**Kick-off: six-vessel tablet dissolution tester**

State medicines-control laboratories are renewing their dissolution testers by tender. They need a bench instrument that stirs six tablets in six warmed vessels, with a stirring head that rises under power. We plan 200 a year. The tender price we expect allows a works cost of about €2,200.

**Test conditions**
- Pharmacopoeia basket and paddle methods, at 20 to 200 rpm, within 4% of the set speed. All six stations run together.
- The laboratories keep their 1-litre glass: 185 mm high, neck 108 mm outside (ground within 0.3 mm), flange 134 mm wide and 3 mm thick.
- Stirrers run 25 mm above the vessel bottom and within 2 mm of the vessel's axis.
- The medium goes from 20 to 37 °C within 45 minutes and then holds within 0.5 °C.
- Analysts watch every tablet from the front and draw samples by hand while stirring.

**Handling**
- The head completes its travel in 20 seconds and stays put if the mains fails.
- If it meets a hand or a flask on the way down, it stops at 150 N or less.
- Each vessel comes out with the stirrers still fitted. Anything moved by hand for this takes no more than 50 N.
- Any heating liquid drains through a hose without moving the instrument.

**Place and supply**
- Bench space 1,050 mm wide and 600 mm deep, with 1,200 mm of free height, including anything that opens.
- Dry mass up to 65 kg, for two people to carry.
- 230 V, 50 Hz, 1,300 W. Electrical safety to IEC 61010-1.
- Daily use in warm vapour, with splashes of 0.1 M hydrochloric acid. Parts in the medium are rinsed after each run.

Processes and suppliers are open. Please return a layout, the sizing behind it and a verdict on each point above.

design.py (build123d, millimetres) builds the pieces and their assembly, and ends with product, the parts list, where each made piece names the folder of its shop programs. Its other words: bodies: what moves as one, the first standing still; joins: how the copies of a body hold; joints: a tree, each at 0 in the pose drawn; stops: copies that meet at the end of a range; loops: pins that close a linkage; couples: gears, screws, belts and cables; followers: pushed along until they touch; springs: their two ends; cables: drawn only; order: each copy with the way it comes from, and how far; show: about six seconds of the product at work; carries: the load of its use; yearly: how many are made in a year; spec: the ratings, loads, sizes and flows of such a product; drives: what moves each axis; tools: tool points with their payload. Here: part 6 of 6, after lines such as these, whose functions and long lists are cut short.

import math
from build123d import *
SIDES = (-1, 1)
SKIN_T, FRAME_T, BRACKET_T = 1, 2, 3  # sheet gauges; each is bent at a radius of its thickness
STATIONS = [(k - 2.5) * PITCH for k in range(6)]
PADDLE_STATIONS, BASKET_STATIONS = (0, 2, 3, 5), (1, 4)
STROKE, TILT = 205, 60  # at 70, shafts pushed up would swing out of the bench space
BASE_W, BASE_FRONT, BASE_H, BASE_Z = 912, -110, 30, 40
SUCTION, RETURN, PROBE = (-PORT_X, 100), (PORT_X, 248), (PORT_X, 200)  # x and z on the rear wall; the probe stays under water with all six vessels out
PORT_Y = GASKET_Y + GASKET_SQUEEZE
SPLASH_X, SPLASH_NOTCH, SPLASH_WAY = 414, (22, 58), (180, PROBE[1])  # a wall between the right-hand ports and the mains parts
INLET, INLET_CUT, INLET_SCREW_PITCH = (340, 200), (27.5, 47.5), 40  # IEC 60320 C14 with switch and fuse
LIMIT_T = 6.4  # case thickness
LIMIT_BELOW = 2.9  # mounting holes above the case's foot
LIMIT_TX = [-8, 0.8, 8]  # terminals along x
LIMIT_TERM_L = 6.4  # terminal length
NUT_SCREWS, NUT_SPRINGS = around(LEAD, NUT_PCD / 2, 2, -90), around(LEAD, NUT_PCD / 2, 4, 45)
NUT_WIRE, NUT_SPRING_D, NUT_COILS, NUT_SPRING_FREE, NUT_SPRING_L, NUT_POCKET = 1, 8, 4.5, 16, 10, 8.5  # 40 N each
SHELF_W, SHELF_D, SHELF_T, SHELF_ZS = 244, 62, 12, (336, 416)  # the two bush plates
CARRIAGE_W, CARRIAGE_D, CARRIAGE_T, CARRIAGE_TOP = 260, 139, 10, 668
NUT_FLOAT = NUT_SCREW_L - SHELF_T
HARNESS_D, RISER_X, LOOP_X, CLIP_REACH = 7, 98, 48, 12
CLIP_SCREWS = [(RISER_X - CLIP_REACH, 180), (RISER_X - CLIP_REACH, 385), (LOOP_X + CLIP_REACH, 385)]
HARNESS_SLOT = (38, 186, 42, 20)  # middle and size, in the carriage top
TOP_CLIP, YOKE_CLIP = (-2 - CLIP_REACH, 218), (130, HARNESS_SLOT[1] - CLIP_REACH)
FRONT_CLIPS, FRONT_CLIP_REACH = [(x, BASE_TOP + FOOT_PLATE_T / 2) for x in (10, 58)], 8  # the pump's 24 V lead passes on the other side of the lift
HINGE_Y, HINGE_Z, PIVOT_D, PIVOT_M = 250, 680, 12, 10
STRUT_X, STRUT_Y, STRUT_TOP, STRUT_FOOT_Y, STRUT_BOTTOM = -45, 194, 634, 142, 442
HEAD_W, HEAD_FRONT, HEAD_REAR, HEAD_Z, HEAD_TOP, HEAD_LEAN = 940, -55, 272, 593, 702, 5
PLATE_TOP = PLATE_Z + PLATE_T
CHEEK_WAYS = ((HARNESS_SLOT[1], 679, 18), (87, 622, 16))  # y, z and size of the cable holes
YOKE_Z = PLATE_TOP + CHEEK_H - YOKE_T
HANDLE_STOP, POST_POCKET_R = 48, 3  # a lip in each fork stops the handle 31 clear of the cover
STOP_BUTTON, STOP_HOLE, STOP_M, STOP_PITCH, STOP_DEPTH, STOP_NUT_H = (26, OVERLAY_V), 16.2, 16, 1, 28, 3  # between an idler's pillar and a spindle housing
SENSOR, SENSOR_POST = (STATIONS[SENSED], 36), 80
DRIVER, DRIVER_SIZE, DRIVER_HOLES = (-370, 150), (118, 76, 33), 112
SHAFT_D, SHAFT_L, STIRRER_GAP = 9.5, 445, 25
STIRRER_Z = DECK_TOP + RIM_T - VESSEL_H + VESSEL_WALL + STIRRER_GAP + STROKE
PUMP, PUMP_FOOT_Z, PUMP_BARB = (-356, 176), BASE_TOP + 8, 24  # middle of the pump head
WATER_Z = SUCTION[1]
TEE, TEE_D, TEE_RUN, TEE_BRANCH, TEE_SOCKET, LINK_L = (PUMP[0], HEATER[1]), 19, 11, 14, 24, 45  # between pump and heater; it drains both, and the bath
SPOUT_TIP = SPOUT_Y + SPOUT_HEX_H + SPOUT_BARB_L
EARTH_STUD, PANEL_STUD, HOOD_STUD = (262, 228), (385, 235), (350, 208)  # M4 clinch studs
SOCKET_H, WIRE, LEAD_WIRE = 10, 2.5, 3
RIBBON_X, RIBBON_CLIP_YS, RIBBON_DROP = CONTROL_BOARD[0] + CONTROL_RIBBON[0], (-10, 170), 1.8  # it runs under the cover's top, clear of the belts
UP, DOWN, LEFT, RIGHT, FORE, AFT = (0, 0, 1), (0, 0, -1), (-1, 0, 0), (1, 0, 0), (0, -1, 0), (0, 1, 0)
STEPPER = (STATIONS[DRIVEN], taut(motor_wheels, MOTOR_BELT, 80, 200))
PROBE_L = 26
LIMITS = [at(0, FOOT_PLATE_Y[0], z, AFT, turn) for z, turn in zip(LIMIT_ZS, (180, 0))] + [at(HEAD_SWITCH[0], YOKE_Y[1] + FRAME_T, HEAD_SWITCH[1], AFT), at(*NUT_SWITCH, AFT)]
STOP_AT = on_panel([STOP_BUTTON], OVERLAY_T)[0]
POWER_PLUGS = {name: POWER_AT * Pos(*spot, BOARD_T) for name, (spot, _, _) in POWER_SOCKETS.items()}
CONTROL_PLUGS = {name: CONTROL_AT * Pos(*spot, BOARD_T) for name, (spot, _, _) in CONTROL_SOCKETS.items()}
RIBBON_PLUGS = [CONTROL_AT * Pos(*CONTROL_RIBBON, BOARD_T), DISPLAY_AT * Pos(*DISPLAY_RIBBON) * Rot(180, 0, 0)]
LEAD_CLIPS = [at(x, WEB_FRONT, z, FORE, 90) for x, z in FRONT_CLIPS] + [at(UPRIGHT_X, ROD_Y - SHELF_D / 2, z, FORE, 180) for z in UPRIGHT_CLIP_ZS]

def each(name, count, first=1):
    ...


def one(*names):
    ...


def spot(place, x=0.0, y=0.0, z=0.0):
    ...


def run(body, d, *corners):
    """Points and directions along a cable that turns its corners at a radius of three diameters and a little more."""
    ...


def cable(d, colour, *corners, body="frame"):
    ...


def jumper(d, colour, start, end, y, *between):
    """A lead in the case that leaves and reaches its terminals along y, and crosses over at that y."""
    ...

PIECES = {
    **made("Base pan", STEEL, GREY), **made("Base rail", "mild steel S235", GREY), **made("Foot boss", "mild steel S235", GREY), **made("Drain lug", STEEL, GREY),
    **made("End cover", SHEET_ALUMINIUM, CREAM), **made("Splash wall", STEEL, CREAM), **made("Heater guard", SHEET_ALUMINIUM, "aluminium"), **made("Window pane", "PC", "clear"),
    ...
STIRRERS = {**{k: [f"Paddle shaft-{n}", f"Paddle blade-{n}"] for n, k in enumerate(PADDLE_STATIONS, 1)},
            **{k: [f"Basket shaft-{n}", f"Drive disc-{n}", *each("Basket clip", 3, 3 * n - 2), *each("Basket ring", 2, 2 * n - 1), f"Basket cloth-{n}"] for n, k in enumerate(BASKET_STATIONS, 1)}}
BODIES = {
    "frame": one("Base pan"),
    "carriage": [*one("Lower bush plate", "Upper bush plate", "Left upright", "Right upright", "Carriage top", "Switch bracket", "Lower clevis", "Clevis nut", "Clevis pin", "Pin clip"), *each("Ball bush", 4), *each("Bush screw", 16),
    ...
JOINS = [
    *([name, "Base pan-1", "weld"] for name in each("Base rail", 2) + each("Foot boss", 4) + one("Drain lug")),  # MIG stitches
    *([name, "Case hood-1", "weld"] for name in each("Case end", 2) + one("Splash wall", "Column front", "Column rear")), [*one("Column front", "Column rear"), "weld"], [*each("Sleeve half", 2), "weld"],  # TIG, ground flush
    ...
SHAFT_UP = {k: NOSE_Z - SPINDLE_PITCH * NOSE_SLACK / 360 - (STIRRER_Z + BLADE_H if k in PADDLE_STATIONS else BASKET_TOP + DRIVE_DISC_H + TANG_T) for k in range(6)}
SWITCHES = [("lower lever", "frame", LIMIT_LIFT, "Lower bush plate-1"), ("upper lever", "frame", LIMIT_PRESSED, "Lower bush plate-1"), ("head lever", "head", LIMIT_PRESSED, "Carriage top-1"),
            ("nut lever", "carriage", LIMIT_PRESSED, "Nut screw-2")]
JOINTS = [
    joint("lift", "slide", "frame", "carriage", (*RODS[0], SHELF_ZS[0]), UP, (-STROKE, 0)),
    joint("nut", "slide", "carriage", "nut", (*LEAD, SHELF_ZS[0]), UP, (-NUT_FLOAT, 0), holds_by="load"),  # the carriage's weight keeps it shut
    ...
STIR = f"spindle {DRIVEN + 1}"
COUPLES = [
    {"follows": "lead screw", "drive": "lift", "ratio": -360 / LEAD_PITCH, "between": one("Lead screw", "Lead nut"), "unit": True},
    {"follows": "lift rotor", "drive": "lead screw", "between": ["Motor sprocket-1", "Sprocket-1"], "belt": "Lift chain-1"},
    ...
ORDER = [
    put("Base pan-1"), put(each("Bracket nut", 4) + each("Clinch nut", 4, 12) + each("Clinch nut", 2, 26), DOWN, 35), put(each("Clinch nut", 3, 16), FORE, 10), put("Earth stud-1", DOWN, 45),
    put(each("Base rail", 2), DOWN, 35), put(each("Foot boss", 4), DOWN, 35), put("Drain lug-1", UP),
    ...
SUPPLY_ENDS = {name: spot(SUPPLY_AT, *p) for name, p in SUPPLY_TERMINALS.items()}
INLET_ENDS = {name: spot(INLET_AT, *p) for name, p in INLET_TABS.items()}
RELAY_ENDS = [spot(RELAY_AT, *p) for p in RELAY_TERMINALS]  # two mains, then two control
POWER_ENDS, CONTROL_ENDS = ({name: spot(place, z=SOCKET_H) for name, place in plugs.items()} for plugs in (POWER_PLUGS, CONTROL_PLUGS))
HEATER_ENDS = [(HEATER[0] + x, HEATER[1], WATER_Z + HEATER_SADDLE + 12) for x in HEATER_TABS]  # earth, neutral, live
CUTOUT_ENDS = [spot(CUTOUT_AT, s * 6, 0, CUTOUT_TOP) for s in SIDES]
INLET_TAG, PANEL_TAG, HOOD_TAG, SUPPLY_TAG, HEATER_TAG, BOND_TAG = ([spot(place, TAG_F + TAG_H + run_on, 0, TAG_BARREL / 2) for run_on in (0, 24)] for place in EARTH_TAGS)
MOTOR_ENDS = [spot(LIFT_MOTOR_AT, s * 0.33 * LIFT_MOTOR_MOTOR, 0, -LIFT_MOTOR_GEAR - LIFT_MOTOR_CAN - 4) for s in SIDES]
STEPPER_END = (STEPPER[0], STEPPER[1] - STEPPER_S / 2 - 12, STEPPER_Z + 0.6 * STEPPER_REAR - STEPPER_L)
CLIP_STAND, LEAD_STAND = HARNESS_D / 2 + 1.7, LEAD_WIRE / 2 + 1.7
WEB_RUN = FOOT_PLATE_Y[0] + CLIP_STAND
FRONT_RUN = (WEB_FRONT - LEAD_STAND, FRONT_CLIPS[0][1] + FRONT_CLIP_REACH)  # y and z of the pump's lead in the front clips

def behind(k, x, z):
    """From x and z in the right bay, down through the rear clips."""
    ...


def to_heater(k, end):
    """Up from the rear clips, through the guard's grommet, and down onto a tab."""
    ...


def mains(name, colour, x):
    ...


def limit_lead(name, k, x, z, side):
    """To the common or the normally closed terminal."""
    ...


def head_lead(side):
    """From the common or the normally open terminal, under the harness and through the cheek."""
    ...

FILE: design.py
def nut_lead(side):
    """From the common or the normally open terminal, up the right upright, and beside the harness past the hinge."""
    start, end = spot(LIMITS[3], LIMIT_TX[side < 0], -LIMIT_BELOW - LIMIT_TERM_L, LIMIT_T / 2), spot(CONTROL_PLUGS["nut"], 1.25 * side, 0, SOCKET_H)
    (x, y, _), off = spot(LEAD_CLIPS[2], FRONT_CLIP_REACH, 0, LEAD_STAND), 0.75 * side
    low, high, slot, top, hinge, way = 392 + off, 645 - off, 28 - off, CARRIAGE_TOP + 2, HINGE_Y - 8 + off, 676
    return {"d": 1.5, "finish": "grey plastic", "through": [
        *run("carriage", 1.5, start, (*start[:2], low), (20, y, low), (x - off, y, low), (x - off, y, high), (60, y, high), (slot, y - 2, high), (slot, y - 2, top), (slot, hinge, top), (slot + 12, hinge, top)),
        *run("head", 1.5, (76, hinge, way), (93 + off, hinge, way), (93 + off, LOOP_Y + 5 + off, way), (200, LOOP_Y + 5 + off, way), (230, LOOP_Y + 12 + off, way), (end[0], LOOP_Y + 12 + off, way), (*end[:2], 660), end)]}


def ribbon_core(x):
    """With a loop long enough to lift the cover before it is unplugged."""
    (start, end), top = (spot(place, x, 0, SOCKET_H) for place in RIBBON_PLUGS), HEAD_TOP - SKIN_T - RIBBON_DROP
    corner = spot(RIBBON_PLUGS[1], x, 0, SOCKET_H + 5)
    return cable(1, "grey", start, (*start[:2], 650), (start[0], 240, 650), (start[0], 240, top), (*corner[:2], top), corner, end, body="head")


LOOP_TOP, LOOP_Y, TOP_RUN = CLIP_SCREWS[1][1] + 40, HARNESS_SLOT[1], CARRIAGE_TOP + CLIP_STAND
TOP_X, TURN_X, WAY_Z, (LOW_Y, LOW_Z) = TOP_CLIP[0] + CLIP_REACH, 101, YOKE_Z - CLIP_STAND, CHEEK_WAYS[1][:2]
HARNESS_START, HARNESS_END = POWER_ENDS["harness"], CONTROL_ENDS["harness"]
STOP_END, STOP_PLUG, STOP_LANE = spot(STOP_AT, z=-STOP_DEPTH), CONTROL_ENDS["stop"], 50  # the lane's y, between the housings and the cheeks
DRIVER_FACE, DRIVER_Z, SENSOR_LEAD_Z = DRIVER[1] - DRIVER_SIZE[1] / 2, PLATE_TOP + 19, PLATE_TOP + SENSOR_POST + 12
CABLES = [
    mains("live", "brown", 205), mains("neutral", "blue", 195),
    cable(WIRE, "green", INLET_ENDS["earth"], (INLET[0], EARTH_STUD[1], INLET_ENDS["earth"][2]), (*INLET_TAG[1][:2], 150), *INLET_TAG[::-1]),
    cable(WIRE, "green", *SUPPLY_TAG, (*SUPPLY_TAG[1][:2], 92), (236, 185, 150), (236, 185, 195), (SUPPLY_ENDS["earth"][0], 175, SUPPLY_ENDS["earth"][2]), SUPPLY_ENDS["earth"]),
    cable(WIRE, "green", PANEL_TAG[0], (*PANEL_TAG[0][:2], INLET_ENDS["earth"][2]), (PANEL_STUD[0], 240, INLET_ENDS["earth"][2]), (INLET[0], 240, INLET_ENDS["earth"][2]), INLET_ENDS["earth"]),
    cable(WIRE, "green", *BOND_TAG, (*BOND_TAG[1][:2], HOOD_TAG[0][2]), HOOD_TAG[0]),
    cable(WIRE, "green", *HEATER_TAG, (*HEATER_TAG[1][:2], 120), *behind(2, 215, 120), *to_heater(2, HEATER_ENDS[0])),
    jumper(WIRE, "brown", INLET_ENDS["live"], RELAY_ENDS[0], 222),
    cable(WIRE, "brown", RELAY_ENDS[1], (RELAY_ENDS[1][0], 215, RELAY_ENDS[1][2]), *behind(1, 320, 144), *to_heater(1, CUTOUT_ENDS[1])),
    cable(WIRE, "brown", CUTOUT_ENDS[0], (*CUTOUT_ENDS[0][:2], 157), (*HEATER_ENDS[2][:2], 157), HEATER_ENDS[2]),
    cable(WIRE, "blue", INLET_ENDS["neutral"], (INLET_ENDS["neutral"][0], 238, INLET_ENDS["neutral"][2]), *behind(0, 270, 168), *to_heater(0, HEATER_ENDS[1])),
    *(jumper(2, colour, SUPPLY_ENDS[name], spot(POWER_PLUGS["supply"], x, 0, SOCKET_H), y) for name, colour, x, y in (("plus", "red", 2, 168), ("minus 2", "black", -2, 173))),
    jumper(1.5, "green", SUPPLY_ENDS["minus"], SUPPLY_ENDS["earth"], 160),
    *(jumper(1.5, colour, spot(POWER_PLUGS["heater"], x, 0, SOCKET_H), end, y) for colour, x, end, y in (("red", -1.25, RELAY_ENDS[2], 168), ("black", 1.25, RELAY_ENDS[3], 172))),
    jumper(LEAD_WIRE, "black", (PROBE[0], PORT_Y + PROBE_L, PROBE[1]), POWER_ENDS["probe"], SPLASH_WAY[0], (SPLASH_X - 20, *SPLASH_WAY)),
    *(cable(2, colour, spot(POWER_PLUGS["lift"], x, 0, SOCKET_H), (POWER_ENDS["lift"][0] - x, 186 + x / 2, POWER_ENDS["lift"][2]), (232, 195 + x / 2, end[2]), (212, *end[1:]), end)
      for colour, x, end in zip(("red", "black"), (4, -4), MOTOR_ENDS)),
    cable(LEAD_WIRE, "black", POWER_ENDS["pump"], (POWER_ENDS["pump"][0], 168, POWER_ENDS["pump"][2]), (295, 168, 80), (216, 168, 80), (216, 120, FRONT_RUN[1]), (130, 120, FRONT_RUN[1]),
          (105, *FRONT_RUN), (-200, *FRONT_RUN), (-240, PUMP[1], WATER_Z), (PUMP[0] + 84, PUMP[1], WATER_Z)),
    *(lead(side) for lead in (head_lead, nut_lead) for side in SIDES),
    *(limit_lead(*way, side) for way in (("lower", 0, 30, 117), ("upper", 1, 36, 123)) for side in SIDES),
    {"d": HARNESS_D, "finish": "grey plastic", "through": [
        *run("frame", HARNESS_D, HARNESS_START, (HARNESS_START[0], 178, HARNESS_START[2]), (216, 178, 140), (216, 128, 140), (165, 128, 140), (135, WEB_RUN, 140), (RISER_X, WEB_RUN, 140),
             (RISER_X, WEB_RUN, LOOP_TOP), (LOOP_X, WEB_RUN, LOOP_TOP), (LOOP_X, WEB_RUN, CLIP_SCREWS[2][1] - 8)),
        *run("carriage", HARNESS_D, (LOOP_X, LOOP_Y, 600), (LOOP_X, LOOP_Y, TOP_RUN), (TOP_X, LOOP_Y, TOP_RUN), (TOP_X, HINGE_Y - 3, TOP_RUN), (TOP_X + 24, HINGE_Y - 3, TOP_RUN)),
        *run("head", HARNESS_D, (TURN_X - 24, HINGE_Y, HINGE_Z), (TURN_X, HINGE_Y, HINGE_Z), (TURN_X, LOOP_Y, WAY_Z), (180, LOOP_Y, WAY_Z), (*HARNESS_END[:2], WAY_Z), HARNESS_END)]},
    cable(5, "grey", CONTROL_ENDS["driver"], (*CONTROL_ENDS["driver"][:2], 650), (200, LOW_Y - 3, LOW_Z - 2), (-250, LOW_Y - 3, LOW_Z - 2), (DRIVER[0] - 20, LOW_Y - 3, DRIVER_Z), (DRIVER[0] - 20, DRIVER_FACE, DRIVER_Z), body="head"),
    cable(4, "black", (DRIVER[0] + 30, DRIVER_FACE, DRIVER_Z), (DRIVER[0] + 30, 94, DRIVER_Z), (-270, 76, DRIVER_Z + 10), (STEPPER[0], 76, STEPPER_END[2]), STEPPER_END, body="head"),
    cable(LEAD_WIRE, "grey", CONTROL_ENDS["speed"], (*CONTROL_ENDS["speed"][:2], 660), (200, LOW_Y + 3, LOW_Z + 3), (SENSOR[0], LOW_Y + 3, LOW_Z + 3),
          (SENSOR[0], SENSOR[1] + 7.5, LOW_Z + 3), (SENSOR[0], SENSOR[1] + 7.5, SENSOR_LEAD_Z), (SENSOR[0], SENSOR[1] - 4.5, SENSOR_LEAD_Z), body="head"),
    cable(LEAD_WIRE, "grey", STOP_END, (STOP_END[0], STOP_LANE, STOP_END[2]), (STOP_PLUG[0], STOP_LANE, STOP_END[2]), (*STOP_PLUG[:2], STOP_END[2]), STOP_PLUG, body="head"),
    *(ribbon_core(x) for x in (-12, -4, 4, 12)),  # four of its twenty cores
]

product = {
    "name": "Six-vessel tablet dissolution tester",
    "yearly": 200,
    "pieces": PIECES,
    "bodies": BODIES,
    "joins": JOINS,
    "joints": JOINTS,
    "stops": [{"joint": "lift", "at": -STROKE, "between": one("Lower bush plate", "Stop bolt")}, {"joint": "lift", "at": 0, "between": ["Ball bush-3", "Buffer ring-1"]},
              {"joint": "nut", "at": 0, "between": one("Lead nut", "Lower bush plate")}, {"joint": "nut", "at": -NUT_FLOAT, "between": one("Nut screw", "Lower bush plate")},
              {"joint": "tilt", "at": 0, "between": one("Levelling bolt", "Carriage top")}, {"joint": "tilt", "at": TILT, "between": one("Stop pin", "Hinge block")},
              {"joint": "handle", "at": HANDLE_STOP, "between": one("Handle", "Handle post")},
              *({"joint": f"depth {k + 1}", "at": SHAFT_UP[k], "between": [STIRRERS[k][1 + (k in BASKET_STATIONS)], f"Nose-{k + 1}"]} for k in range(6))],
    "loops": [{"between": ["strut tube", "head"], "at": [STRUT_X, STRUT_Y, STRUT_TOP], "axis": list(RIGHT)}],
    "couples": COUPLES,
    "springs": [{"copy": f"Nut spring-{n}", "from": ["nut", [x, y, SHELF_ZS[0]]], "to": ["carriage", [x, y, SHELF_ZS[0] + NUT_SPRING_L]]} for n, (x, y) in enumerate(NUT_SPRINGS, 1)],
    "followers": [*({"joint": name, "between": [f"Limit lever-{n}", cam], "toward": -1} for n, (name, _, _, cam) in enumerate(SWITCHES, 1)),
                  {"joint": "latch", "between": one("Tilt latch", "Cam screw"), "toward": 1}],
    "drives": [{"joint": "lift", "by": one("Lift gearbox", "Lift motor shaft"), "rated": 500, "peak": 800, "speed": 13},  # the current limit holds the motor to 1.3 N m, 800 N; the screw locks itself
               {"joint": STIR, "by": one("Stepper motor", "Stepper shaft"), "rated": 1.2, "peak": 1.8, "speed": 1200}],
    "tools": [{"on": STIRRERS[k][1], "at": [x, 0, STIRRER_Z], "payload_kg": 0.3} for k, x in enumerate(STATIONS)],
    "cables": CABLES,
    "order": ORDER,
    "carries": [{"on": one("Bath floor"), "newtons": 220}, {"on": each("Vessel", 6), "newtons": 60}],
    "show": [{"move": {"lift": -STROKE}, "seconds": 1.5}, {"move": {STIR: 1440}, "seconds": 2.4, "steady": True}, {"move": {"lift": 0}, "seconds": 1.5},
             {"move": {"tilt": TILT}, "seconds": 1.2}, {"move": {"tilt": 0}, "seconds": 1}],
    "spec": {"size": [HEAD_W, SPOUT_TIP - BASE_FRONT, STIRRER_Z + SHAFT_L], "grams": 56000,
             "volts": 230, "watts": 1300, "hot": {"Heater-1": 55},  # the cut-out on its shell opens there
             "flows": [{"of": "water", "bar": 0.3, "in": [SUCTION[0], PORT_Y, SUCTION[1]], "out": [RETURN[0], PORT_Y, RETURN[1]], "bore": 8},
                       {"of": "water", "bar": 0.3, "in": [SUCTION[0], PORT_Y, SUCTION[1]], "out": [TEE[0], SPOUT_TIP - 2, WATER_Z], "open": {"drain": 90}, "shut": {"drain": 0}, "bore": 7}]},
}
